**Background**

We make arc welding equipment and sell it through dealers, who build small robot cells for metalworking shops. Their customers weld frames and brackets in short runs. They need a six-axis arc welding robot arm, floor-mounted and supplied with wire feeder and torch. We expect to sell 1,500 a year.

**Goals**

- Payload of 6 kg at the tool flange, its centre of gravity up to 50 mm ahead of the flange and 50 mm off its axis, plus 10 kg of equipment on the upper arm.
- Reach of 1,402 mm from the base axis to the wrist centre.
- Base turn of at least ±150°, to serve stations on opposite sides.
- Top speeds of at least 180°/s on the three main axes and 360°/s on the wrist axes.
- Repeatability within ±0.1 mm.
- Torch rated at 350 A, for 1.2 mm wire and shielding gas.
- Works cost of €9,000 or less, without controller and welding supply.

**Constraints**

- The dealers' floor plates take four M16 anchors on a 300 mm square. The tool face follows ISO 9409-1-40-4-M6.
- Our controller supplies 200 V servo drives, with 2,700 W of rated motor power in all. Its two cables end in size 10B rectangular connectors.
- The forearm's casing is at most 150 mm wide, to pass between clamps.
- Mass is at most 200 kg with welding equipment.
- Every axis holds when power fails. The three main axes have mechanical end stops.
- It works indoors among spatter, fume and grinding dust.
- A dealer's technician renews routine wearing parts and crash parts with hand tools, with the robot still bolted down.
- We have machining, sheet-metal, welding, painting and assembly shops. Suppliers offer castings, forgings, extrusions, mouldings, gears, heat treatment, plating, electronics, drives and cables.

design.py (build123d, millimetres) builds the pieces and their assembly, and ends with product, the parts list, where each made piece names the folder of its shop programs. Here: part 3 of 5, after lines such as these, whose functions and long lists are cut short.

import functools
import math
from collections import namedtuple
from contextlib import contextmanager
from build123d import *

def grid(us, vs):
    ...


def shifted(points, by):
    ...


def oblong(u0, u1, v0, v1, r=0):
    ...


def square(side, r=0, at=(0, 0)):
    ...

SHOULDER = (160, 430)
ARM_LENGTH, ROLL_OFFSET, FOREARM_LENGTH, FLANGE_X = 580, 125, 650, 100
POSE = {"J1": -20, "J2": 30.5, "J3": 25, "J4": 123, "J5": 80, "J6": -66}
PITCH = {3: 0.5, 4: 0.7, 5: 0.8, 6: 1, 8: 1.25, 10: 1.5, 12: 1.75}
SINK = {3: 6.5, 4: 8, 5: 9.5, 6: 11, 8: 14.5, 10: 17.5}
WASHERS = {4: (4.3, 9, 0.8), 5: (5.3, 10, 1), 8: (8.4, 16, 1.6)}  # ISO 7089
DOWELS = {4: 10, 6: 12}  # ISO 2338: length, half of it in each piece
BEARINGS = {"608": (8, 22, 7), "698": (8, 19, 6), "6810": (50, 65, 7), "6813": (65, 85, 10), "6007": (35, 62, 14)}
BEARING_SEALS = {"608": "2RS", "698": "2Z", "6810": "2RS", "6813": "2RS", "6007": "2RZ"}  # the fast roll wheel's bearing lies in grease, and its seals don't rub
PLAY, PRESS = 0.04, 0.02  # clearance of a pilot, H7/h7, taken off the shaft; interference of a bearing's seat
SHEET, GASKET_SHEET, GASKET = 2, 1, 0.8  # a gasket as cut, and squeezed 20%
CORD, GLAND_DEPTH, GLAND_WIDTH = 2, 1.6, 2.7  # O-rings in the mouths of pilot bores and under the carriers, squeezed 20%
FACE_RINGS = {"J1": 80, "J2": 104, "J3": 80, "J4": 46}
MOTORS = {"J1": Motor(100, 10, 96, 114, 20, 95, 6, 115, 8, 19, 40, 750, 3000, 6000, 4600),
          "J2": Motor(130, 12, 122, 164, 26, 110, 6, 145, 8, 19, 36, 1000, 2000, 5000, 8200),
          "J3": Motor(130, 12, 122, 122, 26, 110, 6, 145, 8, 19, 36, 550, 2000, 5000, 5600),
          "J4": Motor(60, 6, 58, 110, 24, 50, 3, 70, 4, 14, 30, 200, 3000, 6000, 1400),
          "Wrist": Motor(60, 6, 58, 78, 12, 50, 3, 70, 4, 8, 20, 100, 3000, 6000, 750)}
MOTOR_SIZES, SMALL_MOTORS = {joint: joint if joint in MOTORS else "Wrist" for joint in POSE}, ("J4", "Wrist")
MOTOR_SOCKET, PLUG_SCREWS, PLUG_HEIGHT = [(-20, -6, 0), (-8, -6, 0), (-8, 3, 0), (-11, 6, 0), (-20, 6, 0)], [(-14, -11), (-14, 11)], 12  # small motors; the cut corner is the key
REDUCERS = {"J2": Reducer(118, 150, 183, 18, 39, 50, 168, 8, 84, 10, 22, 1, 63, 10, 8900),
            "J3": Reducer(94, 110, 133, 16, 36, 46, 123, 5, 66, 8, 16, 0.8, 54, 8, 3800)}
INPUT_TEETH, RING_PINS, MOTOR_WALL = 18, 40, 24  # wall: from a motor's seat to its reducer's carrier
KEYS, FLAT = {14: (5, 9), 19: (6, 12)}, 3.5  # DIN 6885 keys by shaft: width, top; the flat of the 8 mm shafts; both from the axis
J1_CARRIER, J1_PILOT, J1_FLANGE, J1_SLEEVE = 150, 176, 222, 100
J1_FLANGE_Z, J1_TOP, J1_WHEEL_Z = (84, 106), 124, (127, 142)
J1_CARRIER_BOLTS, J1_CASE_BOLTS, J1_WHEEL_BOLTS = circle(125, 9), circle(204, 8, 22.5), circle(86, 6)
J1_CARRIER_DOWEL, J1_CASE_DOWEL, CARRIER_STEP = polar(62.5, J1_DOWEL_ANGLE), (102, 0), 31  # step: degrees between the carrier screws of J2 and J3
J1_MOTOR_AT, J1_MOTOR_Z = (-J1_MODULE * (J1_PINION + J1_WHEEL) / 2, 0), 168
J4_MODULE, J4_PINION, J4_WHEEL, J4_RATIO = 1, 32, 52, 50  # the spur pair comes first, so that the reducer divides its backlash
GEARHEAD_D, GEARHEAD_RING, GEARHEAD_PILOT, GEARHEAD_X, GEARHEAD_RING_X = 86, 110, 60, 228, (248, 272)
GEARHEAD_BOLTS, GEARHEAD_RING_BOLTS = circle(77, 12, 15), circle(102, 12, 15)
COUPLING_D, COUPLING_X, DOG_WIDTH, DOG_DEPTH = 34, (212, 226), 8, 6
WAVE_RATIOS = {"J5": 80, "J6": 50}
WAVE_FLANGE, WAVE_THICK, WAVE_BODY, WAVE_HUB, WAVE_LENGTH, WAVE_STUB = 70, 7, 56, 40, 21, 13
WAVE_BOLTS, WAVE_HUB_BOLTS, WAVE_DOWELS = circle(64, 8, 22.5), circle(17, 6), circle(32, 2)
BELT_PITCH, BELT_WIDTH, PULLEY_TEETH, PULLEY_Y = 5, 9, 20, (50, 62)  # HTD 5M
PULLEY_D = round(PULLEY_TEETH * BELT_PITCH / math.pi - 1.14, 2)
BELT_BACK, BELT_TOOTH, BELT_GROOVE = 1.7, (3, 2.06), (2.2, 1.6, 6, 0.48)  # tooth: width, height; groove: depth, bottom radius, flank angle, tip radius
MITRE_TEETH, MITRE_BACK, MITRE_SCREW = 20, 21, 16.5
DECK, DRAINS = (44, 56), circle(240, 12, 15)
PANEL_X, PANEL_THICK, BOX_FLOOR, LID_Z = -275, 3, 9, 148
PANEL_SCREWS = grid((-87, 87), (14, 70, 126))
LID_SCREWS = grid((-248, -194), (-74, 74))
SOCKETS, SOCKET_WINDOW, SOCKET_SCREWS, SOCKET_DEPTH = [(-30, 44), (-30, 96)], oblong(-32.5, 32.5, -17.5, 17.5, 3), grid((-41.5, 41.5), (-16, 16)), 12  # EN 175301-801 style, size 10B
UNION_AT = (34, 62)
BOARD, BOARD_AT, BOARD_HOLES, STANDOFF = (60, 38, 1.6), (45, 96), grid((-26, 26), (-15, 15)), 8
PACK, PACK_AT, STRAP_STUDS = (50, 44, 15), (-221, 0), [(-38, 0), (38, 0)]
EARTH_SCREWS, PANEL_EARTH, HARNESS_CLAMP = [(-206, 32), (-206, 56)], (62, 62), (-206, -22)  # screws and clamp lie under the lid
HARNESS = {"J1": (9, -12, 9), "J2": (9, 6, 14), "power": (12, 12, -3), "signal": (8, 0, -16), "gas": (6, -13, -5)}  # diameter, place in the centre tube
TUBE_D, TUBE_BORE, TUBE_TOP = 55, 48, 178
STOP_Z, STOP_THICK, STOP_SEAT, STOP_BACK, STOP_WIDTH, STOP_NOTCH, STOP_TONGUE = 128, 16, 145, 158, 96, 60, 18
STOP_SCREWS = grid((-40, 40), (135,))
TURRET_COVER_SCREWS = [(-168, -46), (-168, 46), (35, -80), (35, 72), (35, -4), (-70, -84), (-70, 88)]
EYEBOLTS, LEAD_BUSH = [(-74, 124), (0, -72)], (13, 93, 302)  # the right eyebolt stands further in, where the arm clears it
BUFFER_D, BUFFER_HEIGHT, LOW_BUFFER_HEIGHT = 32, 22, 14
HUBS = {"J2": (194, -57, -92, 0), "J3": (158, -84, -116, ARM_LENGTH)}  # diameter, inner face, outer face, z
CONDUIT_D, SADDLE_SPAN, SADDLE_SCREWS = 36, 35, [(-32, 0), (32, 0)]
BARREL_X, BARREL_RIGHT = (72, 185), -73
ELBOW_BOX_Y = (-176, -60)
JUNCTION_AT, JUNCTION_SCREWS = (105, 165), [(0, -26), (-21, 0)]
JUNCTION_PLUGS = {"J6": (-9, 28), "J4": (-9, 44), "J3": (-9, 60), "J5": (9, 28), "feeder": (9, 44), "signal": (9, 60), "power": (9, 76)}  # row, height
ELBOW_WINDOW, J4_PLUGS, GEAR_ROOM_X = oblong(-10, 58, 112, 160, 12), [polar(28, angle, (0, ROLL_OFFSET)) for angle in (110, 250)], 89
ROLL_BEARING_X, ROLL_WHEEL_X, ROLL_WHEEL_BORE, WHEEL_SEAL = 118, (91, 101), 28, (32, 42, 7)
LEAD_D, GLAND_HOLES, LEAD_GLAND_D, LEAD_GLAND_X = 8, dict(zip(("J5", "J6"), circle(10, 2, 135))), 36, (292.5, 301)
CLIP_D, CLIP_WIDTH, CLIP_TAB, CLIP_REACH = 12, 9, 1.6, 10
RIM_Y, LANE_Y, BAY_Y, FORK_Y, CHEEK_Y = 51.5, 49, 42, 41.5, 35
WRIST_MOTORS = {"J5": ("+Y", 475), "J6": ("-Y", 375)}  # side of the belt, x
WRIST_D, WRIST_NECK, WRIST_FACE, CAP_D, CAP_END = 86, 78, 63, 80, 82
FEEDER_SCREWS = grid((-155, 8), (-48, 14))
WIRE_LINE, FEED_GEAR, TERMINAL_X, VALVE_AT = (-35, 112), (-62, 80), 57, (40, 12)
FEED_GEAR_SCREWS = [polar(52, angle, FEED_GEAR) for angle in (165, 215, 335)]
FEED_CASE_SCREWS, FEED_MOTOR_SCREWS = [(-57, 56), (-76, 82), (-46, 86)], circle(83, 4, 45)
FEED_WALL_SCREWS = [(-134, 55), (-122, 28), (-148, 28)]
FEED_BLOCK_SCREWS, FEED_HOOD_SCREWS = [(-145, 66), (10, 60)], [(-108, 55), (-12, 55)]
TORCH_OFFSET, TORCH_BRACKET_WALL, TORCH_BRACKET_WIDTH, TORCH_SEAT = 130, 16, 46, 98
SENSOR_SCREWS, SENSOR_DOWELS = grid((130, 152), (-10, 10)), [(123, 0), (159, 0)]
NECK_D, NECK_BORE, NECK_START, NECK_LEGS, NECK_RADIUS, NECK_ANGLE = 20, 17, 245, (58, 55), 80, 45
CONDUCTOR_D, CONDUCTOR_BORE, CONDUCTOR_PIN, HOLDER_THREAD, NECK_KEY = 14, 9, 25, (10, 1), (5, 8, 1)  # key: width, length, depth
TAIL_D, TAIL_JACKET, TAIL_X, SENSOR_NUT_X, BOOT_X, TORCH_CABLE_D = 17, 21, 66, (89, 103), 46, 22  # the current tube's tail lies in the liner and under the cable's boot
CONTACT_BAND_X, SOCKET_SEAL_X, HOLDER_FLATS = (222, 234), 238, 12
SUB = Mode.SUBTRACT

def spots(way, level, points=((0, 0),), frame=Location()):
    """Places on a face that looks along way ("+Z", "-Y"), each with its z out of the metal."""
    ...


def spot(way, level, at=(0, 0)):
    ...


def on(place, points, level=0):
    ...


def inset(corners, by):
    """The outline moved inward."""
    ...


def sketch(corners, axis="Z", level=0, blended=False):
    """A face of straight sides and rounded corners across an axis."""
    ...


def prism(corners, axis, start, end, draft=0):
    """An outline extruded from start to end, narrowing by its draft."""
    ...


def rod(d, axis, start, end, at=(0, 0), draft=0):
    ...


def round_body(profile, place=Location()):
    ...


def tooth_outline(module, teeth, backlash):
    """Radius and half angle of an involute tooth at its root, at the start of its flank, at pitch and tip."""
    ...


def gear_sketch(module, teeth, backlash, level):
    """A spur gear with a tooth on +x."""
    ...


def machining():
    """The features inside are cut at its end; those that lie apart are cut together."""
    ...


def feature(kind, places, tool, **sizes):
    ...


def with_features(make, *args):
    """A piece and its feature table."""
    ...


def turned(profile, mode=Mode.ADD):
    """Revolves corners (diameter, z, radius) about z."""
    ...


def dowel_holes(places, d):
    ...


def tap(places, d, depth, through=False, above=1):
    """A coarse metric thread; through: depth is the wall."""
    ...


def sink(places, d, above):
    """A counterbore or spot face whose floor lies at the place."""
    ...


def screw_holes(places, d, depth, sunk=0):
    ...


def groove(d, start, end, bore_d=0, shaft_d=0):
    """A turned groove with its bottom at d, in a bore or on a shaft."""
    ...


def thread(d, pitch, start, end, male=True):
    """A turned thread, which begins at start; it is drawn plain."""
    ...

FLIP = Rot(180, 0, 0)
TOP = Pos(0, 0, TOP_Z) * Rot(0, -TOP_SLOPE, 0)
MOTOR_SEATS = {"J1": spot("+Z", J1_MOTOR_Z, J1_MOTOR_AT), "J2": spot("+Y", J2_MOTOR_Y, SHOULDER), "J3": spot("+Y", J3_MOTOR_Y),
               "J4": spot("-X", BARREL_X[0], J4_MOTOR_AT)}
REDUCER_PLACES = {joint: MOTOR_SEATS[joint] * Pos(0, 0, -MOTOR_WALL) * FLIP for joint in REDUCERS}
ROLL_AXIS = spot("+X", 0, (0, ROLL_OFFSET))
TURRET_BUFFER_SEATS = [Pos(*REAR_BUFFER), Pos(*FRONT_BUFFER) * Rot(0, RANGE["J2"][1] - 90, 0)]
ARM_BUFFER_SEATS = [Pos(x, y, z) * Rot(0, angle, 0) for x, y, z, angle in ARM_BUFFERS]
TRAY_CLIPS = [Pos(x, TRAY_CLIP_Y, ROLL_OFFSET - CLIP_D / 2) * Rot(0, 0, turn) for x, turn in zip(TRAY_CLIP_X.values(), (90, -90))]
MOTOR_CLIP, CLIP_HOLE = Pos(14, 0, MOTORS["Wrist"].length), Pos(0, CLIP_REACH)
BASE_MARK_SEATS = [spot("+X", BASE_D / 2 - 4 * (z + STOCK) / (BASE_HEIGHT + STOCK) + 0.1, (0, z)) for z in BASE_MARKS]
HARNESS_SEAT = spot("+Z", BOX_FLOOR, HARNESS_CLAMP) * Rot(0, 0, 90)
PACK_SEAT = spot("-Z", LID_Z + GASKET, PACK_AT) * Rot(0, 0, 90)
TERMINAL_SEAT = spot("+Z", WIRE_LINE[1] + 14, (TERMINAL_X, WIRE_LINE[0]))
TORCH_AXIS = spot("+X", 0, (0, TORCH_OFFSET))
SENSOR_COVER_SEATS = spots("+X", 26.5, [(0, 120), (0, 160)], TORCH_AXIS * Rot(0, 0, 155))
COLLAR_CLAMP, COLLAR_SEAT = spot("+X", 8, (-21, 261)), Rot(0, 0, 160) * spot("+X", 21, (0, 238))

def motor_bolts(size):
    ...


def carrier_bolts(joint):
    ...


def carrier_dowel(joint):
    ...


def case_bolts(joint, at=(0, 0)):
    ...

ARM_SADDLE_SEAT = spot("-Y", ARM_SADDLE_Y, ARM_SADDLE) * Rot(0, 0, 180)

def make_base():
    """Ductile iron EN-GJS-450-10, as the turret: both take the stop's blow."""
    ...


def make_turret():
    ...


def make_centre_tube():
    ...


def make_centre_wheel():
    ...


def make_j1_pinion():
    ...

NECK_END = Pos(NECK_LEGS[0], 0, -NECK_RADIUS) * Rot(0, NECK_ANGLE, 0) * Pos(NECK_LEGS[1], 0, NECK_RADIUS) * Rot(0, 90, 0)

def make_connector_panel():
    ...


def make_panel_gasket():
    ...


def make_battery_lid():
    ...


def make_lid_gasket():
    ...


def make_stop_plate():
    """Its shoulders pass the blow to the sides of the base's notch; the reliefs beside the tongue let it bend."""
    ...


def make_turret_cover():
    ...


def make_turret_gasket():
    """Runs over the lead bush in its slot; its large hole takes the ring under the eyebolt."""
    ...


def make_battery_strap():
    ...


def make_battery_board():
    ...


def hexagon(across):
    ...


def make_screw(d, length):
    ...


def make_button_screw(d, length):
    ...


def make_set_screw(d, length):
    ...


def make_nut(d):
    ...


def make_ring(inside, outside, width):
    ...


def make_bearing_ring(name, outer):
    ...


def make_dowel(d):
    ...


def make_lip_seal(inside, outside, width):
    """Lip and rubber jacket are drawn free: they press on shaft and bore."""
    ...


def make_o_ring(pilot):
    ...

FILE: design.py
def make_buffer(height):
    with BuildPart() as part:
        turned([(0, -12), (8, -12), (8, 0), (BUFFER_D, 0), (BUFFER_D - 1, height, 3), (0, height)])
        thread(8, PITCH[8], 0, -12)
    return part.part


def make_eyebolt():
    with BuildPart() as part:
        turned([(0, -17), (10, -17), (10, 0), (25, 0), (25, 4), (15, 9), (0, 9)])
        thread(10, PITCH[10], 0, -17)
        with Locations((0, 0, 26)):
            Torus(17.5, 5, rotation=(0, 90, 0))
    return part.part


def make_fitting(d, stud, across, height, nipple=0, inside=2.5):
    """A hexagon on a threaded stud: vent plug, gas union or standoff."""
    with BuildPart() as part:
        extrude(sketch(hexagon(across)), height, dir=(0, 0, 1))
        add(rod(d, "Z", -stud, 0))
        if nipple:
            add(rod(across - 4, "Z", height, height + nipple))
        thread(d, PITCH[d], 0, -stud)
        add(rod(inside, "Z", 1 if inside == d else -stud, height + nipple), mode=SUB)
        if inside == d:
            thread(d, PITCH[d], height, 1, male=False)
    return part.part


def make_socket():
    """A rectangular bulkhead housing with its latched hood and cable gland."""
    shell = oblong(-36, 36, -21, 21, 5)
    with BuildPart() as part, machining():
        extrude(sketch(oblong(-46.5, 46.5, -21.5, 21.5, 4)), 4, dir=(0, 0, 1))
        add([prism(inset(SOCKET_WINDOW, 0.5), "Z", -SOCKET_DEPTH, 0), prism(shell, "Z", 4, 28), prism(shell, "Z", 28, 66, 4)])
        add([prism(oblong(side * 12, side * 30, -24.5, 24.5, 2), "Z", 14, 38) for side in (1, -1)])  # levers
        turned([(0, 66), (30, 66), (30, 80, 4), (0, 80)])
        screw_holes(spots("+Z", 4, SOCKET_SCREWS), 4, 4)
    return part.part


def make_earth_lug():
    with BuildPart() as part:
        extrude(sketch(oblong(-12, 5, -5, 5, 4.9)), 1, dir=(0, 0, 1))
        add(rod(6, "X", -20, -9, (0, 3.2)))
        add(rod(5.3, "Z", 0, 1), mode=SUB)
    return part.part


def in_bush(line):
    """Where a line of the harness passes the bush, across and up from its middle."""
    _, x, y = HARNESS[line]
    return 0.75 * y, -0.75 * x


def make_harness_bush():
    with BuildPart() as part:
        add(rod(CONDUIT_D + 1, "X", -10, 10))
        add([rod(d, "X", -10, 10, in_bush(line)) for line, (d, *_) in HARNESS.items()], mode=SUB)
    return part.part


def make_lead_bush():
    """Fills the end of its slot; its top lies in the turret's milled face, and the cover's gasket runs over it."""
    d = HARNESS["J2"][0]
    with BuildPart() as part:
        add(prism([(-11.2, -17, 0), (11.2, -17, 0), (11.2, 11.2, 9), (-11.2, 11.2, 9)], "Z", 0, 16))
        add(Pos(*(-c for c in LEAD_BUSH)) * TOP * prism(square(300), "Z", 0, 40), mode=SUB)
        add(rod(15, "Z", 0, 18))
        add(rod(d, "Z", -1, 19), mode=SUB)
    return part.part


def make_lead_gland():
    """Drawn free: the spindle's pilot squeezes it by 1 mm, and it closes on both leads."""
    with BuildPart() as part:
        add(rod(LEAD_GLAND_D + 0.4, "X", *LEAD_GLAND_X))
        add([rod(LEAD_D, "X", *LEAD_GLAND_X, at) for at in GLAND_HOLES.values()], mode=SUB)
    return part.part

def make_lead_clip():
    """Lies on z = 0, the lead along x."""
    half, centre = CLIP_WIDTH / 2, (0, CLIP_D / 2)
    with BuildPart() as part, machining():
        extrude(sketch([(-half, 0, 0), (half, 0, 0), (half, CLIP_REACH + 5, 4), (-half, CLIP_REACH + 5, 4)]), CLIP_TAB, dir=(0, 0, 1))
        add(rod(CLIP_D, "X", -half, half, centre))
        add(rod(LEAD_D, "X", -half, half, centre), mode=SUB)
        screw_holes(CLIP_HOLE * FLIP, 4, CLIP_TAB)
    return part.part


def make_edge_trim():
    inner, outer = ELBOW_BOX_Y[1] - 8, ELBOW_BOX_Y[1]
    with BuildPart() as part:
        add(prism(inset(ELBOW_WINDOW, -2), "Y", inner - 1.5, outer + 1.5))
        add(prism(inset(ELBOW_WINDOW, -3), "Y", inner, outer) - prism(ELBOW_WINDOW, "Y", inner, outer), mode=SUB)
        add(prism(inset(ELBOW_WINDOW, 2), "Y", inner - 2, outer + 2), mode=SUB)
    return part.part


def make_battery_pack():
    with BuildPart() as part:
        extrude(sketch(oblong(-PACK[0] / 2, PACK[0] / 2, 0, PACK[2], 7), "Y"), PACK[1] / 2, both=True)
    return part.part


def make_battery_pad():
    """The strap squeezes it from 3 to 2."""
    with BuildPart() as part:
        extrude(sketch(oblong(-15, 15, -10, 10)), 3, dir=(0, 0, 1))
    return part.part


def make_junction():
    """A block of keyed plugs, where the arm harness divides; each plug passes through the cable sleeve."""
    with BuildPart() as part, machining():
        extrude(sketch(oblong(-27, 9, -32, 19, 2)), 4, dir=(0, 0, 1))
        extrude(sketch(oblong(-9, 9, -19, 19, 2)), 84, dir=(0, 0, 1))
        add([prism(oblong(-15, 0, y - 8, y + 8, 1), "Z", z - 5, z + 5) for y, z in JUNCTION_PLUGS.values()])
        screw_holes(spots("+Z", 4, JUNCTION_SCREWS), 4, 4)
    return part.part


def make_mitre_gear():
    """Module 1; the apex of its pitch cone is the origin."""
    cone = MITRE_TEETH / math.sqrt(2)
    flank = [(r * math.cos(math.radians(a)) - cone, r * math.sin(math.radians(a))) for r, a in tooth_outline(1, 2 * cone, 0.08)]
    flank[0] = (-1.6, flank[0][1])
    heel = [Vector((cone + h) / math.sqrt(2), side * w, (cone - h) / math.sqrt(2)) for side in (1, -1) for h, w in flank[::side]]
    tooth = Solid.make_loft([Wire.make_polygon([p * size for p in heel]) for size in (0.7, 1)], True)
    with BuildPart() as part, machining():
        turned([(8, 7.4), (12.4, 7.4), (18.6, 11.1), (16, 12.6), (16, MITRE_BACK - 1), (11, MITRE_BACK - 1), (11, MITRE_BACK), (8, MITRE_BACK)])
        with PolarLocations(0, MITRE_TEETH):
            add(tooth)
        tap(spot("+X", 8, (0, MITRE_SCREW)), 4, 4, through=True)
    return part.part


def make_belt(distance):
    """Round one pulley at the origin and the other on x; the teeth that lie in the pulleys' grooves are left off"""
    width, height = BELT_TOOTH
    with BuildPart() as part:
        with BuildSketch(), Locations((distance / 2, 0)):
            SlotCenterToCenter(distance, PULLEY_D + 2 * BELT_BACK)
            SlotCenterToCenter(distance, PULLEY_D, mode=SUB)
            with GridLocations(BELT_PITCH, PULLEY_D + width - 2 * height, distance // BELT_PITCH - 3, 2):
                Circle(width / 2)
        extrude(amount=BELT_WIDTH / 2, both=True)
    return part.part


# ---- Servo motors: the flange lies on z = 0, the shaft points to -z

def motor_levels(motor):
    """Where the winding ends, the brake ends and the encoder's cap begins."""
    cap = motor.length - round(motor.flange / 5)
    return cap - motor.brake, cap - 1, cap


def motor_outline(motor):
    """A square whose corners are let in for the flange screws."""
    half, notch = motor.body / 2, motor.pcd / math.sqrt(8) - 0.95 * motor.screw - 1
    quarter = [(half, notch, motor.screw / 2), (notch, notch, motor.screw), (notch, half, motor.screw / 2)]
    return [(u * c - v * s, u * s + v * c, r) for c, s in ((1, 0), (0, 1), (-1, 0), (0, -1)) for u, v, r in quarter]


def motor_plug(size):
    """Where the lead enters: at the side of a large motor's plug box, or at the plug on a small motor's end."""
    motor = MOTORS[size]
    if size in SMALL_MOTORS:
        return Vector(-4, 0, motor.length + PLUG_HEIGHT / 2)
    return Vector(motor.body / 2 + 9, round(0.26 * motor.flange), motor_levels(motor)[2] - 14)


def make_stator(size):
    motor = MOTORS[size]
    winding, _, cap = motor_levels(motor)
    journal = motor.shaft + 3
    with BuildPart() as part, machining():
        extrude(sketch(square(motor.flange, round(motor.flange / 7.5))), motor.thick, dir=(0, 0, 1))
        extrude(sketch(motor_outline(motor)), cap, dir=(0, 0, 1))
        turned([(0, 0), (motor.pilot - PLAY, 0), (motor.pilot - PLAY, 0.5 - motor.pilot_length), (motor.pilot - 1, -motor.pilot_length), (0, -motor.pilot_length)])
        if size not in SMALL_MOTORS:
            x, y, z = motor_plug(size)
            add(prism(oblong(-y, y, z - 13, z + 13, 8), "X", 0, x + 9))
        add(round_body([(0, -9), (journal + PLAY, -9), (journal + PLAY, motor.thick), (motor.body / 2 + 1, motor.thick), (motor.body / 2 + 1, winding - 6),
                        (journal + PLAY, winding - 6), (journal + PLAY, winding), (0.75 * motor.body, winding), (0.75 * motor.body, cap), (0, cap)]), mode=SUB)
        screw_holes(spots("+Z", motor.thick, motor_bolts(size)), motor.screw, motor.thick)
    return part.part


def key(shaft, start, end):
    width, top = KEYS[shaft]
    return prism(oblong((PLAY - width) / 2, (width - PLAY) / 2, start, end, width / 2 - 0.1), "X", 0, top)


def make_rotor(size):
    motor = MOTORS[size]
    winding, _, cap = motor_levels(motor)
    d, journal, tip, shoulder = motor.shaft - PLAY / 2, motor.shaft + 3, -motor.shaft_length, -motor.pilot_length - 2
    with BuildPart() as part, machining():
        turned([(0, tip), (d - 1, tip), (d, tip + 0.5), (d, shoulder), (journal, shoulder), (journal, motor.thick + 0.1), (motor.body / 2, motor.thick + 0.1),
                (motor.body / 2, winding - 6.1), (journal, winding - 6.1), (journal, cap + 5), (0, cap + 5)])
        if motor.shaft in KEYS:
            add(key(motor.shaft, tip + 1, shoulder - 2))
            tap(spot("-Z", tip), 5, 14)
        else:
            add(prism(oblong(FLAT, 6, -5, 5), "Z", tip, shoulder - 1), mode=SUB)
    return part.part


def make_brake(size):
    motor = MOTORS[size]
    start, end, _ = motor_levels(motor)
    with BuildPart() as part:
        turned([(motor.shaft + 3.2, start), (0.75 * motor.body, start), (0.75 * motor.body, end - 4), (0.6 * motor.body, end - 4), (0.6 * motor.body, end), (motor.shaft + 3.2, end)])
    return part.part


def make_encoder(size):
    motor = MOTORS[size]
    cap = motor_levels(motor)[2]
    with BuildPart() as part, machining():
        extrude(sketch(motor_outline(motor), "Z", cap), 0.75 * (motor.length - cap), dir=(0, 0, 1))
        turned([(0, cap), (motor.body - 3, cap), (motor.body - 5, motor.length, 2), (0, motor.length)])
        add(rod(motor.shaft + 3.2, "Z", cap, cap + 5.2), mode=SUB)
        if size in SMALL_MOTORS:
            extrude(sketch(MOTOR_SOCKET, "Z", motor.length), 6, dir=(0, 0, -1), mode=SUB)
            tap(spots("+Z", motor.length, PLUG_SCREWS), 3, 7)
        if size == "Wrist":
            tap(MOTOR_CLIP * CLIP_HOLE, 4, 8)
    return part.part


def make_plug_seal():
    """Lies round the plug's tongue, and is squeezed against the motor's end."""
    with BuildPart() as part:
        extrude(sketch(inset(MOTOR_SOCKET, -1.2)), GASKET_SHEET, dir=(0, 0, 1))
        extrude(sketch(MOTOR_SOCKET), GASKET_SHEET, dir=(0, 0, 1), mode=SUB)
    return part.part


def make_motor_plug():
    with BuildPart() as part, machining():
        extrude(sketch(oblong(-22, -4, -15.5, 15.5, 4)), PLUG_HEIGHT, dir=(0, 0, 1))
        extrude(sketch(inset(MOTOR_SOCKET, -1.3)), GASKET, dir=(0, 0, 1), mode=SUB)  # the seal's recess
        extrude(sketch(inset(MOTOR_SOCKET, 0.1), "Z", GASKET), GASKET + 5, dir=(0, 0, -1))
        screw_holes(spots("+Z", PLUG_HEIGHT - 5, PLUG_SCREWS), 3, PLUG_HEIGHT - 5, sunk=6)
    return part.part


# ---- Reducers. J2 and J3: z runs from the carrier's face away from the motor.

def make_reducer_case(joint):
    unit = REDUCERS[joint]
    pilot, inside, race = unit.pilot - PLAY, unit.carrier + 0.1, unit.carrier + 10.1
    with BuildPart() as part, machining():
        turned([(inside, 6), (pilot, 6), (pilot, unit.flange_from), (unit.flange, unit.flange_from), (unit.flange, unit.flange_to), (pilot, unit.flange_to),
                (pilot, unit.length - 1), (pilot - 1, unit.length), (inside, unit.length), (inside, unit.length - 7.95), (race, unit.length - 7.95), (race, 13.95), (inside, 13.95)])
        tap(spots("+Z", unit.flange_to, case_bolts(joint)), unit.screw, unit.flange_to - unit.flange_from, through=True)
        dowel_holes(spot("+Z", unit.flange_to, (unit.pcd / 2, 0)), 6)
    return part.part


def crank_places(joint):
    unit = REDUCERS[joint]
    return [Rot(0, 0, side) * Pos(unit.module * (INPUT_TEETH + unit.planet) / 2, 0) * Rot(0, 0, 180 + (180 / unit.planet if joint == "J3" else 0)) for side in (0, 180)]


def crank_profile(unit, play):
    d, throw = unit.crank - 4 + play, unit.crank + 2 + play
    return [(0, 6 - play), (d, 6 - play), (d, 16 - play), (throw, 16 - play), (throw, unit.length - 10 + play), (d, unit.length - 10 + play), (d, unit.length + 0.8), (0, unit.length + 0.8)]


def face_gland(joint, level):
    inside, outside = (FACE_RINGS[joint] + CORD + side * GLAND_WIDTH for side in (-1, 1))
    turned([(inside, level), (outside, level), (outside, level + GLAND_DEPTH), (inside, level + GLAND_DEPTH)], SUB)


def make_reducer_carrier(joint):
    unit = REDUCERS[joint]
    d = unit.carrier - PLAY
    with BuildPart() as part, machining():
        turned([(32, 0), (d - 1, 0), (d, 0.5), (d, 14), (unit.carrier + 10, 14), (unit.carrier + 10, unit.length - 8), (d, unit.length - 8), (d, unit.length), (32, unit.length)])
        add([round_body(crank_profile(unit, 0.06), place) for place in crank_places(joint)], mode=SUB)
        face_gland(joint, 0)
        tap(spots("-Z", 0, carrier_bolts(joint)), unit.carrier_screw, 20)
        dowel_holes(carrier_dowel(joint) * FLIP, 6)
    return part.part


def make_crank(joint):
    unit = REDUCERS[joint]
    with BuildPart() as part:
        turned(crank_profile(unit, 0))
        extrude(gear_sketch(unit.module, unit.planet, 0.05 * unit.module, unit.length + 0.8), unit.face, dir=(0, 0, 1))
    return part.part


def make_j1_case():
    (low, high), pilot, inside = J1_FLANGE_Z, J1_PILOT - PLAY, J1_CARRIER + 0.1
    with BuildPart() as part, machining():
        turned([(inside, 63), (pilot, 63), (pilot, low), (J1_FLANGE, low), (J1_FLANGE, high), (pilot, high), (pilot, J1_TOP - 3), (pilot - 1, J1_TOP - 2), (inside, J1_TOP - 2),
                (inside, 112.05), (inside + 12, 112.05), (inside + 12, 71.95), (inside, 71.95)])
        screw_holes(spots("-Z", low, J1_CASE_BOLTS), 10, high - low)
        dowel_holes(spot("+Z", high, J1_CASE_DOWEL), 6)
    return part.part


def sleeve_profile(play, top):
    d, inside = J1_SLEEVE - PLAY + play, TUBE_D + 3 - 20 * play
    return [(inside, 102 - play), (d + 8, 102 - play), (d + 8, 114 + play), (d, 114 + play), (d, top), (inside, top)]


def make_j1_carrier():
    d = J1_CARRIER - PLAY
    with BuildPart() as part, machining():
        turned([(TUBE_D + 0.2, DECK[1]), (d - 1, DECK[1]), (d, DECK[1] + 0.5), (d, 72), (J1_CARRIER + 12, 72), (J1_CARRIER + 12, 112), (d, 112), (d, J1_TOP), (TUBE_D + 0.2, J1_TOP)])
        add(round_body(sleeve_profile(0.06, J1_TOP)), mode=SUB)
        face_gland("J1", DECK[1])
        tap(spots("-Z", DECK[1], J1_CARRIER_BOLTS), 10, 20)
        dowel_holes(spot("-Z", DECK[1], J1_CARRIER_DOWEL), 6)
    return part.part


def make_j1_sleeve():
    with BuildPart() as part, machining():
        turned(sleeve_profile(0, J1_WHEEL_Z[0] + 2))
        tap(spots("+Z", J1_WHEEL_Z[0] + 2, J1_WHEEL_BOLTS), 5, 11)
    return part.part


def gearhead_race(play):
    """The crossed-roller bearing between the J4 reducer's case and its output ring."""
    d, start = GEARHEAD_D - PLAY + 2 * play, GEARHEAD_RING_X[0]
    return [(d, start + 4 - play), (d + 8, start + 4 - play), (d + 8, start + 12 + play), (d, start + 12 + play), (d, start + 14 + play)]


def make_gearhead_case():
    d, start, end = GEARHEAD_D - PLAY, GEARHEAD_X, GEARHEAD_RING_X[0] + 14
    with BuildPart() as part, machining():
        turned([(42 + PLAY, start), (d - 1, start), (d, start + 0.5), *gearhead_race(0), (66.1, end), (66.1, start + 11.95), (42 + PLAY, start + 11.95)])
        tap(spots("-Z", start, GEARHEAD_BOLTS), 4, 10)
    return part.part


def make_gearhead_output():
    (start, end), pilot, race = GEARHEAD_RING_X, GEARHEAD_PILOT - PLAY, gearhead_race(PLAY / 2)
    with BuildPart() as part, machining():
        turned([(GEARHEAD_RING, end), (GEARHEAD_RING, start), (race[0][0], start), *race, (66, race[-1][1]), (66, GEARHEAD_X + 12), (64, GEARHEAD_X + 12), (64, race[-1][1]),
                (38 + PLAY, race[-1][1]), (38 + PLAY, end + 3), (pilot - 1, end + 3), (pilot, end + 2.5), (pilot, end)])
        screw_holes(spots("-Z", start, GEARHEAD_RING_BOLTS), 4, end - start)
    return part.part


def make_gearhead_input():
    start, floor, cam, end, half = COUPLING_X[0], COUPLING_X[1] + 0.3, GEARHEAD_X + 12, GEARHEAD_RING_X[1], DOG_WIDTH / 2 - PLAY / 4
    shoulder = GEARHEAD_RING_X[0] + 13.95
    with BuildPart() as part:
        turned([(COUPLING_D + 1, start), (42, start), (42, cam), (63.9, cam), (63.9, cam + 10), (42, cam + 10), (42, shoulder), (38, shoulder), (38, end),
                (29, end), (29, floor), (COUPLING_D, floor), (COUPLING_D, start + 0.5)])
        add([prism(oblong(side * 14.6, side * 19, -half, half), "Z", floor - DOG_DEPTH + 0.5, floor) for side in (1, -1)])
    return part.part


def make_wave_case():
    body, flange, end = WAVE_BODY - PLAY, WAVE_FLANGE - PLAY, 3 - WAVE_LENGTH
    with BuildPart() as part, machining():
        turned([(WAVE_HUB + 0.1, end), (body - 1, end), (body, end + 0.5), (body, 0), (flange, 0), (flange, WAVE_THICK - 0.3), (flange - 0.6, WAVE_THICK), (11 + PLAY, WAVE_THICK),
                (11 + PLAY, 3.05), (38.1, 3.05), (38.1, -8.95), (46.1, -8.95), (46.1, -15.05), (WAVE_HUB + 0.1, -15.05)])
        screw_holes(spots("+Z", WAVE_THICK, WAVE_BOLTS), 3, WAVE_THICK)
    return part.part


def make_wave_output():
    hub = WAVE_HUB - PLAY
    with BuildPart() as part, machining():
        turned([(0, -WAVE_LENGTH), (hub - 0.6, -WAVE_LENGTH), (hub, 0.3 - WAVE_LENGTH), (hub, -15), (46, -15), (46, -9), (38, -9), (38, 3), (36, 3), (36, -7), (0, -7)])
        tap(spots("-Z", -WAVE_LENGTH, WAVE_HUB_BOLTS), 4, 8)
        dowel_holes(spots("-Z", -WAVE_LENGTH, WAVE_DOWELS), 4)
    return part.part


def make_wave_input():
    d, end = 8 - PLAY / 2, WAVE_THICK + WAVE_STUB
    with BuildPart() as part:
        turned([(0, -6.95), (11, -6.95), (11, -4), (35.9, -4), (35.9, 3), (11, 3), (11, WAVE_THICK + 1), (d, WAVE_THICK + 1), (d, end - 0.5), (7, end), (0, end)])
        add(prism(oblong(FLAT, 6, -5, 5), "Z", WAVE_THICK + 2, end), mode=SUB)
    return part.part


# ---- Wire feeder and shock sensor, both bought

def make_feeder_frame():
    """Its unbroken plastic wall insulates the live roll block from the drive."""
    with BuildPart() as part, machining():
        extrude(sketch([(-170, 0, 0), (22, 0, 0), (22, 128, 6), (-118, 128, 0), (-118, 147, 2), (-170, 147, 2)], "Y"), 12, dir=(0, -1, 0))
        extrude(sketch(oblong(-170, 22, -60, 24, 3)), 14, dir=(0, 0, 1))
        extrude(sketch(oblong(10, VALVE_AT[0] + 17, VALVE_AT[1] - 17, VALVE_AT[1] + 17, 6)), 14, dir=(0, 0, 1))
        tap(spots("-Z", 0, FEEDER_SCREWS), 6, 10)
        tap(spot("+Z", 14, VALVE_AT), 8, 14, through=True)
        tap(spots("+Y", 0, FEED_GEAR_SCREWS), 5, 8)
        tap(spots("+Y", 0, FEED_WALL_SCREWS), 5, 6.5)
        tap(spots("-Y", -12, FEED_BLOCK_SCREWS), 5, 8)
    return part.part


def make_feeder_block():
    """The roll block with its inlet guide and four rolls."""
    y, z = WIRE_LINE
    with BuildPart() as part, machining():
        extrude(sketch(oblong(-166, 20, 44, 146, 6), "Y", -12), 14, dir=(0, -1, 0))
        extrude(sketch(oblong(-170, -120, 92, 147, 2), "Y", -12), 38, dir=(0, -1, 0))
        extrude(sketch(oblong(0, 22, 90, 136, 2), "Y", -12), 40, dir=(0, -1, 0))
        add([rod(34, "Y", -20, -46, at) for at in grid((-86, -34), (z - 17.5, z + 17.5))])
        add(rod(14, "X", -176, -160, (y, z)))
        screw_holes(spots("-Y", -26, FEED_BLOCK_SCREWS), 5, 14)
        tap(spots("-Y", -26, FEED_HOOD_SCREWS), 4, 8)
        tap(spot("+X", 22, (y, z)), 12, 15)
    return part.part


def make_feeder_hood():
    """The roll cover and the two pressure knobs."""
    with BuildPart() as part, machining():
        extrude(sketch(oblong(-119, -1, 44, 156, 8), "Y", -26), 34, dir=(0, -1, 0))
        extrude(sketch(oblong(-116, -4, 47, 153, 5), "Y", -26), 31, dir=(0, -1, 0), mode=SUB)
        add(prism(oblong(-168, 20, -44, -27, 2), "Z", 148, 155))
        add([round_body([(0, 154), (14, 154), (14, 157), (23, 158), (21, top, 3), (0, top)], Pos(x, -35)) for x, top in ((-152, 172), (6, 178))])
        add([rod(11, "Y", -26, -58, at) for at in FEED_HOOD_SCREWS])
        screw_holes(spots("-Y", -60, FEED_HOOD_SCREWS), 4, 34)
    return part.part


FEED_MOTOR = Pos(-72, 52, 118) * Rot(0, 82, 0)


def make_feeder_gearbox():
    with BuildPart() as part, machining():
        extrude(sketch([(-86, 38, 27), (-28, 46, 27), (-42, 142, 10), (-100, 134, 10)], "Y", 14), 70, dir=(0, 1, 0))
        fillet(part.faces().sort_by(Axis.Y)[-1].edges(), 7)
        add(FEED_MOTOR * prism(square(72, 11), "Z", 26, 36))
        tap(on(FEED_MOTOR, FEED_MOTOR_SCREWS, 36), 4, 8)
        screw_holes(spots("+Y", 66, FEED_CASE_SCREWS), 5, 52, sunk=19)
    return part.part


def make_feeder_gear_cover():
    with BuildPart() as part, machining():
        add(round_body([(0, 0), (128, 0), (124, 14, 5), (0, 14)], spot("+Y", 0, FEED_GEAR)))
        screw_holes(spots("+Y", 14, FEED_GEAR_SCREWS), 5, 14)
        tap(spots("+Y", 14, FEED_CASE_SCREWS), 5, 10)
    return part.part


def make_feeder_motor():
    with BuildPart() as part, machining():
        turned([(0, 36), (66, 36), (66, 60), (70, 60), (70, 132), (74, 132), (74, 142), (72, 142), (70, 186, 6), (0, 186)])
        extrude(sketch(square(72, 11), "Z", 36), 4, dir=(0, 0, 1))
        screw_holes(spots("+Z", 40, FEED_MOTOR_SCREWS), 4, 4)
    return part.part


def make_feeder_outlet():
    """The power block with the welding cable's terminal and the gas nipple."""
    y, z = WIRE_LINE
    with BuildPart() as part, machining():
        add([rod(20, "X", 22, 84, (y, z)), rod(12, "X", 10, 22, (y, z))])
        feature("thread", spot("+X", 0, (y, z)), None, d=12, start=10, end=22, male=True)
        tap(spot("+X", 84, (y, z)), 12, 16)
        add(prism([(u + y, v + z, 0) for u, v, _ in hexagon(28)], "X", 48, 70))
        tap(TERMINAL_SEAT, 8, 13)
        add(rod(9, "Y", y, y + 18, (VALVE_AT[0], z)))
    return part.part


def make_gas_valve():
    """Screwed to the plastic frame; a plastic hose leads to the live outlet."""
    with BuildPart() as part:
        turned([(0, 4), (8, 4), (8, 14), (30, 14), (30, 62), (22, 64), (22, 76), (9, 78), (9, 84), (0, 84)])
        thread(8, PITCH[8], 4, 14)
    return part.part


def make_feeder_sleeve():
    with BuildPart() as part:
        turned([(0, 70), (12, 70), (12, 84), (36, 84), (44, 96, 10), (42, 150, 30), (30, 205, 30), (33, 228), (28, 232), (0, 232)])
        thread(12, PITCH[12], 70, 84)
    return part.part


def make_sensor_body():
    with BuildPart() as part, machining():
        add(round_body([(0, 106), (60, 106, 3), (60, 113), (58.5, 113), (58.5, 114), (60, 114), (60, 168), (0, 168)], TORCH_AXIS))
        add(prism(oblong(118, 164, -18, 18, 3), "Z", TORCH_SEAT, TORCH_OFFSET))
        add([TORCH_AXIS * prism(oblong(side * 29, side * 31, 3, 4), "Z", 113.5, 168) for side in (1, -1)], mode=SUB)  # the cover's seam
        add(TORCH_AXIS * rod(26, "Z", 106, 168), mode=SUB)
        tap(spots("-Z", TORCH_SEAT, SENSOR_SCREWS), 5, 11)
        dowel_holes(spots("-Z", TORCH_SEAT, SENSOR_DOWELS), 4)
        sink(SENSOR_COVER_SEATS, SINK[3], 4)
        tap(SENSOR_COVER_SEATS, 3, 7)
    return part.part


def make_sensor_boot():
    with BuildPart() as part:
        turned([(26, 168), (66, 168, 2), (66, 194, 2), (58, 198, 2), (68, 204, 3), (66, 222, 6), (52, 232), (26, 232)])
    return part.part


def make_sensor_liner():
    """Insulates the current tube over its whole length, from nut, body, collar and the neck's outer tube."""
    with BuildPart() as part:
        turned([(TAIL_D, TAIL_X), (TAIL_JACKET, TAIL_X), (TAIL_JACKET, SENSOR_NUT_X[1]), (40, SENSOR_NUT_X[1]), (40, 106), (26, 106), (26, NECK_START), (CONDUCTOR_D + 1, NECK_START),
                (CONDUCTOR_D + 0.2, NECK_START - 3), (22, NECK_START - 3), (22, 106), (TAIL_D, 106)])
    return part.part


def make_sensor_nut():
    """Sits on the liner, and carries no current."""
    start, end = SENSOR_NUT_X
    with BuildPart() as part:
        extrude(sketch(hexagon(27), "Z", start), end - start, dir=(0, 0, 1))
        turned([(TAIL_JACKET, start), (24, start), (24, start + 4), (27, start + 4), (32, start + 5.5), (32, end - 1.5), (27, end), (TAIL_JACKET, end)], Mode.INTERSECT)
    return part.part


def make_cable_boot():
    """Covers the joint of torch cable and current tube. Drawn free: the liner's tail stretches it by a tenth."""
    end, grip = SENSOR_NUT_X[0] - 1, TAIL_JACKET - 2
    with BuildPart() as part:
        turned([(TORCH_CABLE_D, BOOT_X), (31, BOOT_X), (34, TAIL_X), (34, end, 3), (TAIL_JACKET + 1, end), (grip, end - 3), (grip, TAIL_X), (TORCH_CABLE_D, TAIL_X)])
    return part.part


def make_sensor_socket():
    """The current tube, from the torch cable's fitting to the socket for the neck's conductor."""
    inside, floor, end = CONDUCTOR_D + 0.2, NECK_START - CONDUCTOR_PIN - 1, NECK_START - 3
    with BuildPart() as part, machining():
        turned([(7, TAIL_X), (TAIL_D, TAIL_X), (TAIL_D, 106), (22, 106), (22, end), (inside, end), (inside, floor), (7, floor)])
        groove(CONDUCTOR_D + 1.2, *CONTACT_BAND_X, bore_d=inside)
        groove(CONDUCTOR_D + 2 * GLAND_DEPTH, SOCKET_SEAL_X - GLAND_WIDTH / 2, SOCKET_SEAL_X + GLAND_WIDTH / 2, bore_d=inside)
    return part.part


def make_contact_band():
    """Sixteen arched leaves, 0.15 thick, which the neck's conductor presses 0.15 flatter."""
    (start, end), seat, crest = CONTACT_BAND_X, CONDUCTOR_D + 1.2, CONDUCTOR_D
    back = [(seat, start), (seat, start + 1.5), (crest, (start + end) / 2), (seat, end - 1.5), (seat, end)]
    with BuildPart() as part:
        turned(back + [(d - 0.3, z) for d, z in reversed(back)])
        add([Rot(0, 0, 22.5 * k) * prism(oblong(6, 9, -0.25, 0.25), "Z", start + 1, end - 1) for k in range(16)], mode=SUB)
    return part.part


def make_sensor_collar():
    """Its key clocks the neck, and its slit front half clamps it."""
    inside, half = NECK_D + PLAY, NECK_KEY[0] / 2 - PLAY / 4
    with BuildPart() as part, machining():
        turned([(26, 232), (42, 232), (42, 268), (38, 270), (NECK_D + 1, 270), (inside, 269), (inside, NECK_START), (26, NECK_START)])
        add(prism(oblong(NECK_D / 2 - NECK_KEY[2] + 0.1, NECK_D / 2 + 1, -half, half), "Z", NECK_START, NECK_START + NECK_KEY[1] - 2.5))
        add(prism(oblong(-9, 8, -27, -14, 1.5), "Z", 254, 268))  # the clamp's lug
        add([prism(oblong(-22, 22, -22, 0), "Z", 253, 254), prism(oblong(-0.75, 0.75, -28, 0), "Z", 254, 270)], mode=SUB)
        screw_holes(COLLAR_CLAMP, 5, 7, sunk=14)
        tap(COLLAR_CLAMP * Pos(0, 0, -8.75), 5, 8.25, through=True)
        tap(COLLAR_SEAT, 6, 8, through=True)
    return part.part


# ---- Links and rotors

FRAMES = {"base": Rot(0, 0, 180)}
FRAMES["turret"] = FRAMES["base"] * Rot(0, 0, POSE["J1"])
FRAMES["lower arm"] = FRAMES["turret"] * Pos(SHOULDER[0], 0, SHOULDER[1]) * Rot(0, POSE["J2"], 0)
FRAMES["elbow"] = FRAMES["lower arm"] * Pos(0, 0, ARM_LENGTH) * Rot(0, POSE["J3"], 0)
FRAMES["forearm"] = FRAMES["elbow"] * Pos(0, 0, ROLL_OFFSET) * Rot(POSE["J4"], 0, 0)
FRAMES["wrist"] = FRAMES["forearm"] * Pos(FOREARM_LENGTH, 0, 0) * Rot(0, POSE["J5"], 0)
FRAMES["flange"] = FRAMES["wrist"] * Rot(POSE["J6"], 0, 0)
LINKS = list(FRAMES)
AXES = dict(zip(POSE, "ZYYXYX"))

ALONG_X, TO_RIGHT = spot("+X", 0), spot("-Y", 0)
PLATES = {joint: spot(way, math.copysign(BAY_Y, float(way[0] + "1")), (x, 0)) for joint, (way, x) in WRIST_MOTORS.items()}
MOTOR_PLACES = {"J1": MOTOR_SEATS["J1"] * Rot(0, 0, -90), "J2": MOTOR_SEATS["J2"] * Rot(0, 0, 90), "J3": MOTOR_SEATS["J3"] * Rot(0, 0, 180),
                "J4": MOTOR_SEATS["J4"] * Rot(0, 0, 180), **{joint: seat * Rot(0, 180, 0) for joint, seat in PLATES.items()}}
MOTOR_LINKS = {"J1": "turret", "J2": "turret", "J3": "elbow", "J4": "elbow", "J5": "forearm", "J6": "forearm"}
PLUG_PLACES = {link: [MOTOR_PLACES[joint] * Pos(0, 0, MOTORS[MOTOR_SIZES[joint]].length) for joint in joints] for link, joints in (("elbow", ["J4"]), ("forearm", PLATES))}
CLIP_PLACES = {"elbow": TRAY_CLIPS, "forearm": [MOTOR_PLACES[joint] * MOTOR_CLIP for joint in PLATES]}
CASE_PLACES = {joint: spot("-Y", HUBS[joint][1] + unit.flange_to, (0, HUBS[joint][3])) for joint, unit in REDUCERS.items()}
WAVE_PLACES = {"J5": spot("+Y", BAY_Y, (FOREARM_LENGTH, 0)), "J6": spot("-X", WRIST_FACE)}
J1_PINION_PLACE = Pos(*J1_MOTOR_AT, J1_WHEEL_Z[0]) * Rot(0, 0, -90)
ROLL_INPUT = ROLL_AXIS * Rot(0, 0, 180 / J4_WHEEL)
J4_PINION_PLACE = MOTOR_PLACES["J4"] * Pos(0, 0, BARREL_X[0] - ROLL_WHEEL_X[1] - 2)
PULLEYS = {"J5 motor": spot("-Y", PULLEY_Y[1], (WRIST_MOTORS["J5"][1], 0)) * Rot(0, 0, 180), "J6 motor": spot("+Y", -PULLEY_Y[1], (WRIST_MOTORS["J6"][1], 0)) * Rot(0, 0, 180),
           "J6 cross shaft": spot("-Y", -PULLEY_Y[0]), "J5 input": spot("+Y", PULLEY_Y[0], (FOREARM_LENGTH, 0))}
MITRES = {"J6 cross shaft": TO_RIGHT, "J6 input": ALONG_X * Rot(0, 0, 180 / MITRE_TEETH)}
# Each rotor: the link that carries it, a place on its axis, and the axis.
ROTORS = {"J1 wheel": ("turret", Pos(0, 0, J1_TOP), "Z"), "J4 input": ("elbow", ROLL_AXIS * Pos(0, 0, ROLL_BEARING_X), "X"), "J5 input": ("forearm", WAVE_PLACES["J5"], "Y"),
          "J6 input": ("wrist", WAVE_PLACES["J6"], "X"), "J6 cross shaft": ("wrist", spot("-Y", -CHEEK_Y), "Y"),
          **{f"{joint} crank {k + 1}": (MOTOR_LINKS[joint], REDUCER_PLACES[joint] * place, "Y") for joint in REDUCERS for k, place in enumerate(crank_places(joint))},
          **{f"{joint} motor": (MOTOR_LINKS[joint], place, axis) for (joint, place), axis in zip(MOTOR_PLACES.items(), "ZYYXYY")}}
PANEL_OUT, PANEL_IN = PANEL_X - GASKET - PANEL_THICK, PANEL_X - GASKET
COVER_PLACES = [spot("+Y", RIM_Y), spot("-Y", -RIM_Y)]
EARTH_LUGS = [*spots("+Z", BOX_FLOOR, EARTH_SCREWS), spot("+X", PANEL_IN, PANEL_EARTH) * Rot(0, 0, 90)]
J5_HUB_SEATS = spots("-Y", BAY_Y - WAVE_LENGTH - 5, WAVE_HUB_BOLTS)
NECK = Pos(NECK_START, 0, TORCH_OFFSET)
TIP = NECK * NECK_END

# ---- Bill of pieces

CREAM, BLUE, BLACK, STEEL, ZINC = "#e6e0c3 paint", "#1c2f5c paint", "#161616 paint", "steel", "zinc steel"
A356, BAR, DC01, S355, C45, GEAR_STEEL, NBR = "aluminium A356", "aluminium 6061-T6", "steel DC01", "structural steel S355", "steel C45", "alloy steel 42CrMo4", "rubber NBR"
pieces, bodies, places, copies = {}, {body: [] for body in [*LINKS, *ROTORS]}, {}, {}


def fitted(name, shape, entry, where):
    """Enters a piece and places its copies; where: a place or a list of places for each body."""
    pieces[name], copies[name], placed = entry, [], []
    for body, local in where.items():
        for place in [local] if isinstance(local, Location) else local:
            copy = f"{name}-{len(placed) + 1}"
            places[copy] = FRAMES[ROTORS[body][0] if body in ROTORS else body] * place
            copies[name].append(copy)
            bodies[body].append(copy)
            placed.append(places[copy] * shape)
    return placed


def threads_of(features):
    found = []
    for kind, at, size in features:
        ends = {"tap": (0, -size.get("length", 0)), "thread": (size.get("start"), size.get("end"))}.get(kind)
        for place in at if ends else ():
            found.append({"male": size.get("male", False), "d": size["d"], "pitch": size.get("pitch") or PITCH[size["d"]],
                          "from": list((place * Pos(0, 0, ends[0])).position), "to": list((place * Pos(0, 0, ends[1])).position)})
    return {"threads": found} if found else {}


def made(make, material, finish, where):
    folder = make.__name__.removeprefix("make_")
    shape, features = with_features(make)
    return fitted(folder.replace("_", " ").capitalize(), shape, {"folder": folder, "material": material, "finish": finish, **threads_of(features)}, where)


def bought(name, call, sold_as, finish, grams, where, **words):
    shape, features = with_features(*call)
    return fitted(name, shape, {"bought": sold_as, "finish": finish, "grams": round(grams, 1), **threads_of(features), **words}, where)


def screws(name, d, length, where):
    return fitted(name, make_screw(d, length), {"bought": f"ISO4762 M{d}x{length}", "finish": "blackened steel"}, where)


def button_screws(name, d, length, where):
    return fitted(name, make_button_screw(d, length), {"bought": f"ISO7380 M{d}x{length}", "finish": "blackened steel"}, where)


def washers(name, d, where):
    return fitted(name, make_ring(*WASHERS[d]), {"bought": f"ISO7089 M{d}"}, where)


def on_washers(seats, d):
    return [seat * Pos(0, 0, WASHERS[d][2]) for seat in seats]


def dowels(name, d, where):
    return fitted(name, make_dowel(d), {"bought": f"ISO2338 {d}x{DOWELS[d]}"}, {body: [seat * Pos(0, 0, -DOWELS[d] / 2) for seat in seats] for body, seats in where.items()})


def nuts(name, d, where):
    return fitted(name, make_nut(d), {"bought": f"ISO10511 M{d}"}, where)


def set_screws(name, d, length, where):
    return fitted(name, make_set_screw(d, length), {"bought": f"ISO4026 M{d}x{length}", "finish": "blackened steel"}, where)


def bearing(size, ring, where):
    inside, outside, width = BEARINGS[size]
    shape = make_bearing_ring(size, ring == "outer")
    entry = {"bought": f"deep groove ball bearing {size} {BEARING_SEALS[size]}, {inside} x {outside} x {width}", "finish": STEEL, "grams": round(shape.volume * 0.0055)}
    return fitted(f"Bearing {size} {ring} ring", shape, entry, where)

def o_rings(pilot, where, gland=GLAND_WIDTH):
    return fitted(f"O-ring {pilot}", make_o_ring(pilot), {"bought": f"ORING {pilot}x{CORD}", "material": NBR},
                  {body: seat * Pos(0, 0, -gland / 2) for body, seat in where.items()})


def motor_part(size, part):
    make, share = {"stator": (make_stator, 0.6), "rotor": (make_rotor, 0.2), "brake": (make_brake, 0.15), "encoder": (make_encoder, 0.05)}[part]
    motor = MOTORS[size]
    where = {f"{joint} motor" if part == "rotor" else MOTOR_LINKS[joint]: [] for joint in MOTOR_PLACES}
    for joint in WRIST_MOTORS if size == "Wrist" else (size,):
        where[f"{joint} motor" if part == "rotor" else MOTOR_LINKS[joint]].append(MOTOR_PLACES[joint])
    seal = "" if size == "Wrist" else ", shaft oil seal"  # the shafts of J1 to J4 stand in grease
    return bought(f"{size} {part}", (make, size), f"AC servo motor 200 V {motor.watts} W, {motor.rpm} rpm rated, {motor.top_rpm} rpm top speed, with 24 V brake{seal} and absolute encoder",
                  STEEL if part in ("rotor", "brake") else BLACK, share * motor.grams, where)


def reducer_part(joint, part):
    make, share, where = {"case": (make_reducer_case, 0.38, {"lower arm": CASE_PLACES[joint]}),
                          "carrier": (make_reducer_carrier, 0.52, {MOTOR_LINKS[joint]: REDUCER_PLACES[joint]}),
                          "crank": (make_crank, 0.05, {f"{joint} crank {k}": ROTORS[f"{joint} crank {k}"][1] for k in (1, 2)})}[part]
    return bought(f"{joint} reducer {part}", (make, joint), f"cycloidal reducer {REDUCERS[joint].flange} mm with main bearings and seal", STEEL, share * REDUCERS[joint].grams, where)


def wave_part(joint, part, where):
    make, grams = {"reducer case": (make_wave_case, 330), "flexspline": (make_wave_output, 140), "wave generator": (make_wave_input, 60)}[part]
    return bought(f"{joint} {part}", (make,), f"strain wave reducer size 14, {WAVE_RATIOS[joint]}:1, sealed, with crossed-roller bearing and input shaft", STEEL, grams, where)


def radial(place, level, tip, length):
    """A set screw whose tip lies that far from the axis."""
    return place * spot("+X", tip + length, (0, level))


HERE = Location()
J1_UNIT, GEARHEAD = "hollow cycloidal reducer 222 mm, 32.54:1, with main bearings and seals", f"hollow strain wave reducer size 25, {J4_RATIO}:1, sealed, with preloaded crossed-roller bearing"
WIRE_FEEDER, FEED_DRIVE, SENSOR = "four-roll wire feeder with 24 V gas valve", "wire feed gear motor 24 V 60 W with encoder", "insulated torch body 350 A with shock sensor 24 V"
INSULATOR = "nozzle insulator for 350 A torches, glass-bonded mica in a brass shell, for 500 C"

if __name__ == "__main__":
    assembly = Compound(children=[
        *made(make_base, "ductile iron", BLUE, {"base": HERE}),  # Base
        *made(make_stop_plate, S355, "blackened steel", {"base": Pos(0, 0, STOP_Z)}),  # Stop plate
        *screws("Stop screw", 8, 30, {"base": spots("+X", STOP_BACK, STOP_SCREWS)}),  # Stop screw
        *button_screws("Base mark screw", 4, 6, {"base": BASE_MARK_SEATS}),  # Base mark screw
        *made(make_panel_gasket, NBR, "black rubber", {"base": spot("+X", PANEL_IN)}),  # Panel gasket
        *made(make_connector_panel, DC01, BLUE, {"base": spot("+X", PANEL_OUT)}),  # Connector panel
        *screws("Panel screw", 5, 12, {"base": spots("-X", PANEL_OUT, PANEL_SCREWS)}),  # Panel screw
        *bought("Connector", (make_socket,), "heavy-duty connector size 10B, 400 V, 9 x 40 A, 12 x 10 A and earth, keyed, with hood", "#8d9096 paint", 420, {"base": spot("-X", PANEL_OUT, SOCKETS[0])}),  # Connector
        *bought("Signal connector", (make_socket,), "heavy-duty connector size 10B, 250 V, 42 x 10 A and earth, keyed, with hood", "#8d9096 paint", 400, {"base": spot("-X", PANEL_OUT, SOCKETS[1])}),  # Signal connector
        *screws("Connector screw", 4, 8, {"base": spots("-X", PANEL_OUT - 4, [p for at in SOCKETS for p in shifted(SOCKET_SCREWS, at)])}),  # Connector screw
        *bought("Gas union", (make_fitting, 6, 16, 14, 8, 16), "gas bulkhead union M6", "brass", 22, {"base": spot("-X", PANEL_OUT, UNION_AT)}),  # Gas union
        *nuts("Union nut", 6, {"base": spot("+X", PANEL_IN, UNION_AT)}),  # Union nut
        *bought("Standoff", (make_fitting, 3, 3, 5.5, STANDOFF, 0, 3), "hexagon spacer M3 x 8, male and female", "brass", 1.5, {"base": spots("+X", PANEL_IN, shifted(BOARD_HOLES, BOARD_AT))}),  # Standoff
        *made(make_battery_board, "FR4", "green plastic", {"base": spot("+X", PANEL_IN + STANDOFF, BOARD_AT)}),  # Battery board
        *screws("Board screw", 3, 6, {"base": spots("+X", PANEL_IN + STANDOFF + BOARD[2], shifted(BOARD_HOLES, BOARD_AT))}),  # Board screw
        *bought("Battery pack", (make_battery_pack,), "pack of three primary lithium cells 3.6 V, fused, with lead", "#5a3c8c plastic", 55, {"base": PACK_SEAT}),  # Battery pack
        *bought("Battery pad", (make_battery_pad,), "self-adhesive foam pad 30 x 20 x 3", "black rubber", 0.5, {"base": PACK_SEAT * Pos(0, 0, PACK[2])}, material="foam"),  # Battery pad
        *made(make_battery_strap, DC01, ZINC, {"base": PACK_SEAT}),  # Battery strap
        *fitted("Strap stud", make_ring(0, 4, 10), {"bought": "STUD M4x10"}, {"base": on(PACK_SEAT, STRAP_STUDS, -SHEET)}),  # Strap stud
        *nuts("Strap nut", 4, {"base": on(PACK_SEAT, STRAP_STUDS, SHEET)}),  # Strap nut
        *bought("Earth lug", (make_earth_lug,), "toothed ring terminal M5 for 4 mm2", "brass", 2, {"base": EARTH_LUGS}),  # Earth lug
        *screws("Earth screw", 5, 8, {"base": spots("+Z", BOX_FLOOR + 1, EARTH_SCREWS)}),  # Earth screw
        *fitted("Earth stud", make_ring(0, 5, 12), {"bought": "STUD M5x12"}, {"base": spot("+X", PANEL_OUT, PANEL_EARTH)}),  # Earth stud
        *nuts("Earth nut", 5, {"base": spot("+X", PANEL_IN + 1, PANEL_EARTH)}),  # Earth nut
        *bought("Harness bush", (make_harness_bush,), "slit cable grommet 37 x 20 with five holes", "black rubber", 20, {"base": Pos(*HARNESS_CLAMP, BOX_FLOOR + SADDLE_SPAN / 2)}, material=NBR),  # Harness bush
        *screws("Harness screw", 5, 10, {"base": on(HARNESS_SEAT, SADDLE_SCREWS, SHEET), "lower arm": on(ARM_SADDLE_SEAT, SADDLE_SCREWS, SHEET)}),  # Harness screw
        *made(make_lid_gasket, NBR, "black rubber", {"base": Pos(0, 0, LID_Z)}),  # Lid gasket
        *made(make_battery_lid, DC01, BLUE, {"base": Pos(0, 0, LID_Z + GASKET)}),  # Battery lid
        *screws("Lid screw", 4, 10, {"base": spots("+Z", LID_Z + GASKET + SHEET, LID_SCREWS)}),  # Lid screw
        *made(make_centre_tube, C45, STEEL, {"base": HERE}),  # Centre tube
        *bought("J1 reducer carrier", (make_j1_carrier,), J1_UNIT, STEEL, 7800, {"base": HERE}),  # J1 reducer carrier
        *bought("J1 reducer case", (make_j1_case,), J1_UNIT, STEEL, 5600, {"turret": HERE}),  # J1 reducer case
        *bought("J1 reducer input", (make_j1_sleeve,), J1_UNIT, STEEL, 1200, {"J1 wheel": HERE}),  # J1 reducer input
        *dowels("Carrier dowel", 6, {"base": [Pos(*J1_CARRIER_DOWEL, DECK[1])], **{MOTOR_LINKS[joint]: [place * carrier_dowel(joint)] for joint, place in REDUCER_PLACES.items()}}),  # Carrier dowel
        *dowels("Case dowel", 6, {"turret": [Pos(*J1_CASE_DOWEL, J1_FLANGE_Z[1])], "lower arm": [CASE_PLACES[joint] * Pos(unit.pcd / 2, 0, unit.flange_to) for joint, unit in REDUCERS.items()]}),  # Case dowel
        *screws("J1 carrier screw", 10, 30, {"base": spots("-Z", DECK[0], J1_CARRIER_BOLTS)}),  # J1 carrier screw
        *screws("J1 case screw", 10, 40, {"turret": spots("-Z", J1_FLANGE_Z[0], J1_CASE_BOLTS)}),  # J1 case screw
        *made(make_centre_wheel, GEAR_STEEL, STEEL, {"J1 wheel": HERE}),  # Centre wheel
        *screws("Centre wheel screw", 5, 16, {"J1 wheel": spots("+Z", J1_WHEEL_Z[1] - 6, J1_WHEEL_BOLTS)}),  # Centre wheel screw
        *bearing("6813", "inner", {"J1 wheel": Pos(0, 0, J1_WHEEL_Z[1] + 4)}),  # Bearing 6813 inner ring
        *bearing("6813", "outer", {"turret": Pos(0, 0, J1_WHEEL_Z[1] + 4)}),  # Bearing 6813 outer ring
        *bought("Tube seal", (make_lip_seal, TUBE_D, 78, 8), "radial shaft seal 55 x 78 x 8", "black rubber", 35, {"turret": Pos(0, 0, J1_WHEEL_Z[1] + 15)}, material=NBR),  # Tube seal
        *made(make_turret, "ductile iron", CREAM, {"turret": HERE}),  # Turret
        *o_rings(J1_PILOT, {"turret": spot("-Z", J1_FLANGE_Z[1])}),  # O-ring 176
        *o_rings(MOTORS["J1"].pilot, {"turret": MOTOR_SEATS["J1"]}),  # O-ring 95
        *o_rings(REDUCERS["J2"].pilot, {"lower arm": spot("+Y", HUBS["J2"][1])}),  # O-ring 150
        *o_rings(MOTORS["J2"].pilot, {"turret": MOTOR_SEATS["J2"], "elbow": MOTOR_SEATS["J3"], "lower arm": spot("+Y", HUBS["J3"][1], (0, ARM_LENGTH))}),  # O-ring 110
        *o_rings(FACE_RINGS["J2"], {"turret": REDUCER_PLACES["J2"] * FLIP}, GLAND_DEPTH),  # O-ring 104
        *o_rings(FACE_RINGS["J1"], {"base": spot("-Z", DECK[1]), "elbow": REDUCER_PLACES["J3"] * FLIP}, GLAND_DEPTH),  # O-ring 80
        *o_rings(FACE_RINGS["J4"], {"elbow": MOTOR_SEATS["J4"] * Pos(0, 0, -MOTORS["J4"].pilot_length)}, GLAND_DEPTH),  # O-ring 46
        *motor_part("J1", "stator"),  # J1 stator
        *motor_part("J1", "rotor"),  # J1 rotor
        *motor_part("J1", "brake"),  # J1 brake
        *motor_part("J1", "encoder"),  # J1 encoder
        *made(make_j1_pinion, GEAR_STEEL, STEEL, {"J1 motor": J1_PINION_PLACE}),  # J1 pinion
        *bought("J1 pinion washer", (make_ring, 5.3, 25, 3), "shaft end washer 5.3 x 25 x 3", STEEL, 11, {"J1 motor": J1_PINION_PLACE * FLIP}),  # J1 pinion washer
        *button_screws("J1 pinion screw", 5, 12, {"J1 motor": J1_PINION_PLACE * FLIP * Pos(0, 0, 3)}),  # J1 pinion screw
        *screws("J1 motor screw", 8, 25, {"turret": on(MOTOR_SEATS["J1"], motor_bolts("J1"), MOTORS["J1"].thick)}),  # J1 motor screw
        *bought("Lead bush", (make_lead_bush,), "slit rubber bush 22 x 28 for a 9 mm cable", "black rubber", 9, {"turret": Pos(*LEAD_BUSH)}, material=NBR),  # Lead bush
        *made(make_turret_gasket, NBR, "black rubber", {"turret": TOP}),  # Turret gasket
        *bought("Eyebolt ring", (make_ring, 11, 25, GASKET), "steel shim ring 11 x 25 x 0.8", ZINC, 2.5, {"turret": TOP * Pos(*EYEBOLTS[1])}),  # Eyebolt ring
        *made(make_turret_cover, DC01, CREAM, {"turret": TOP * Pos(0, 0, GASKET)}),  # Turret cover
        *screws("Turret cover screw", 5, 10, {"turret": on(TOP, TURRET_COVER_SCREWS, GASKET + SHEET)}),  # Turret cover screw
        *bought("Eyebolt", (make_eyebolt,), "eyebolt DIN 580 M10", ZINC, 110, {"turret": [TOP * Pos(*EYEBOLTS[0]), TOP * Pos(*EYEBOLTS[1], GASKET + SHEET)]}),  # Eyebolt
        *bought("Buffer", (make_buffer, BUFFER_HEIGHT), "urethane buffer 32 x 22 with M8 stud", "#e3c65a plastic", 30, {"turret": TURRET_BUFFER_SEATS, "lower arm": ARM_BUFFER_SEATS[0]}, material="TPU"),  # Buffer
        *bought("Low buffer", (make_buffer, LOW_BUFFER_HEIGHT), "urethane buffer 32 x 14 with M8 stud", "#e3c65a plastic", 23, {"lower arm": ARM_BUFFER_SEATS[1]}, material="TPU"),  # Low buffer
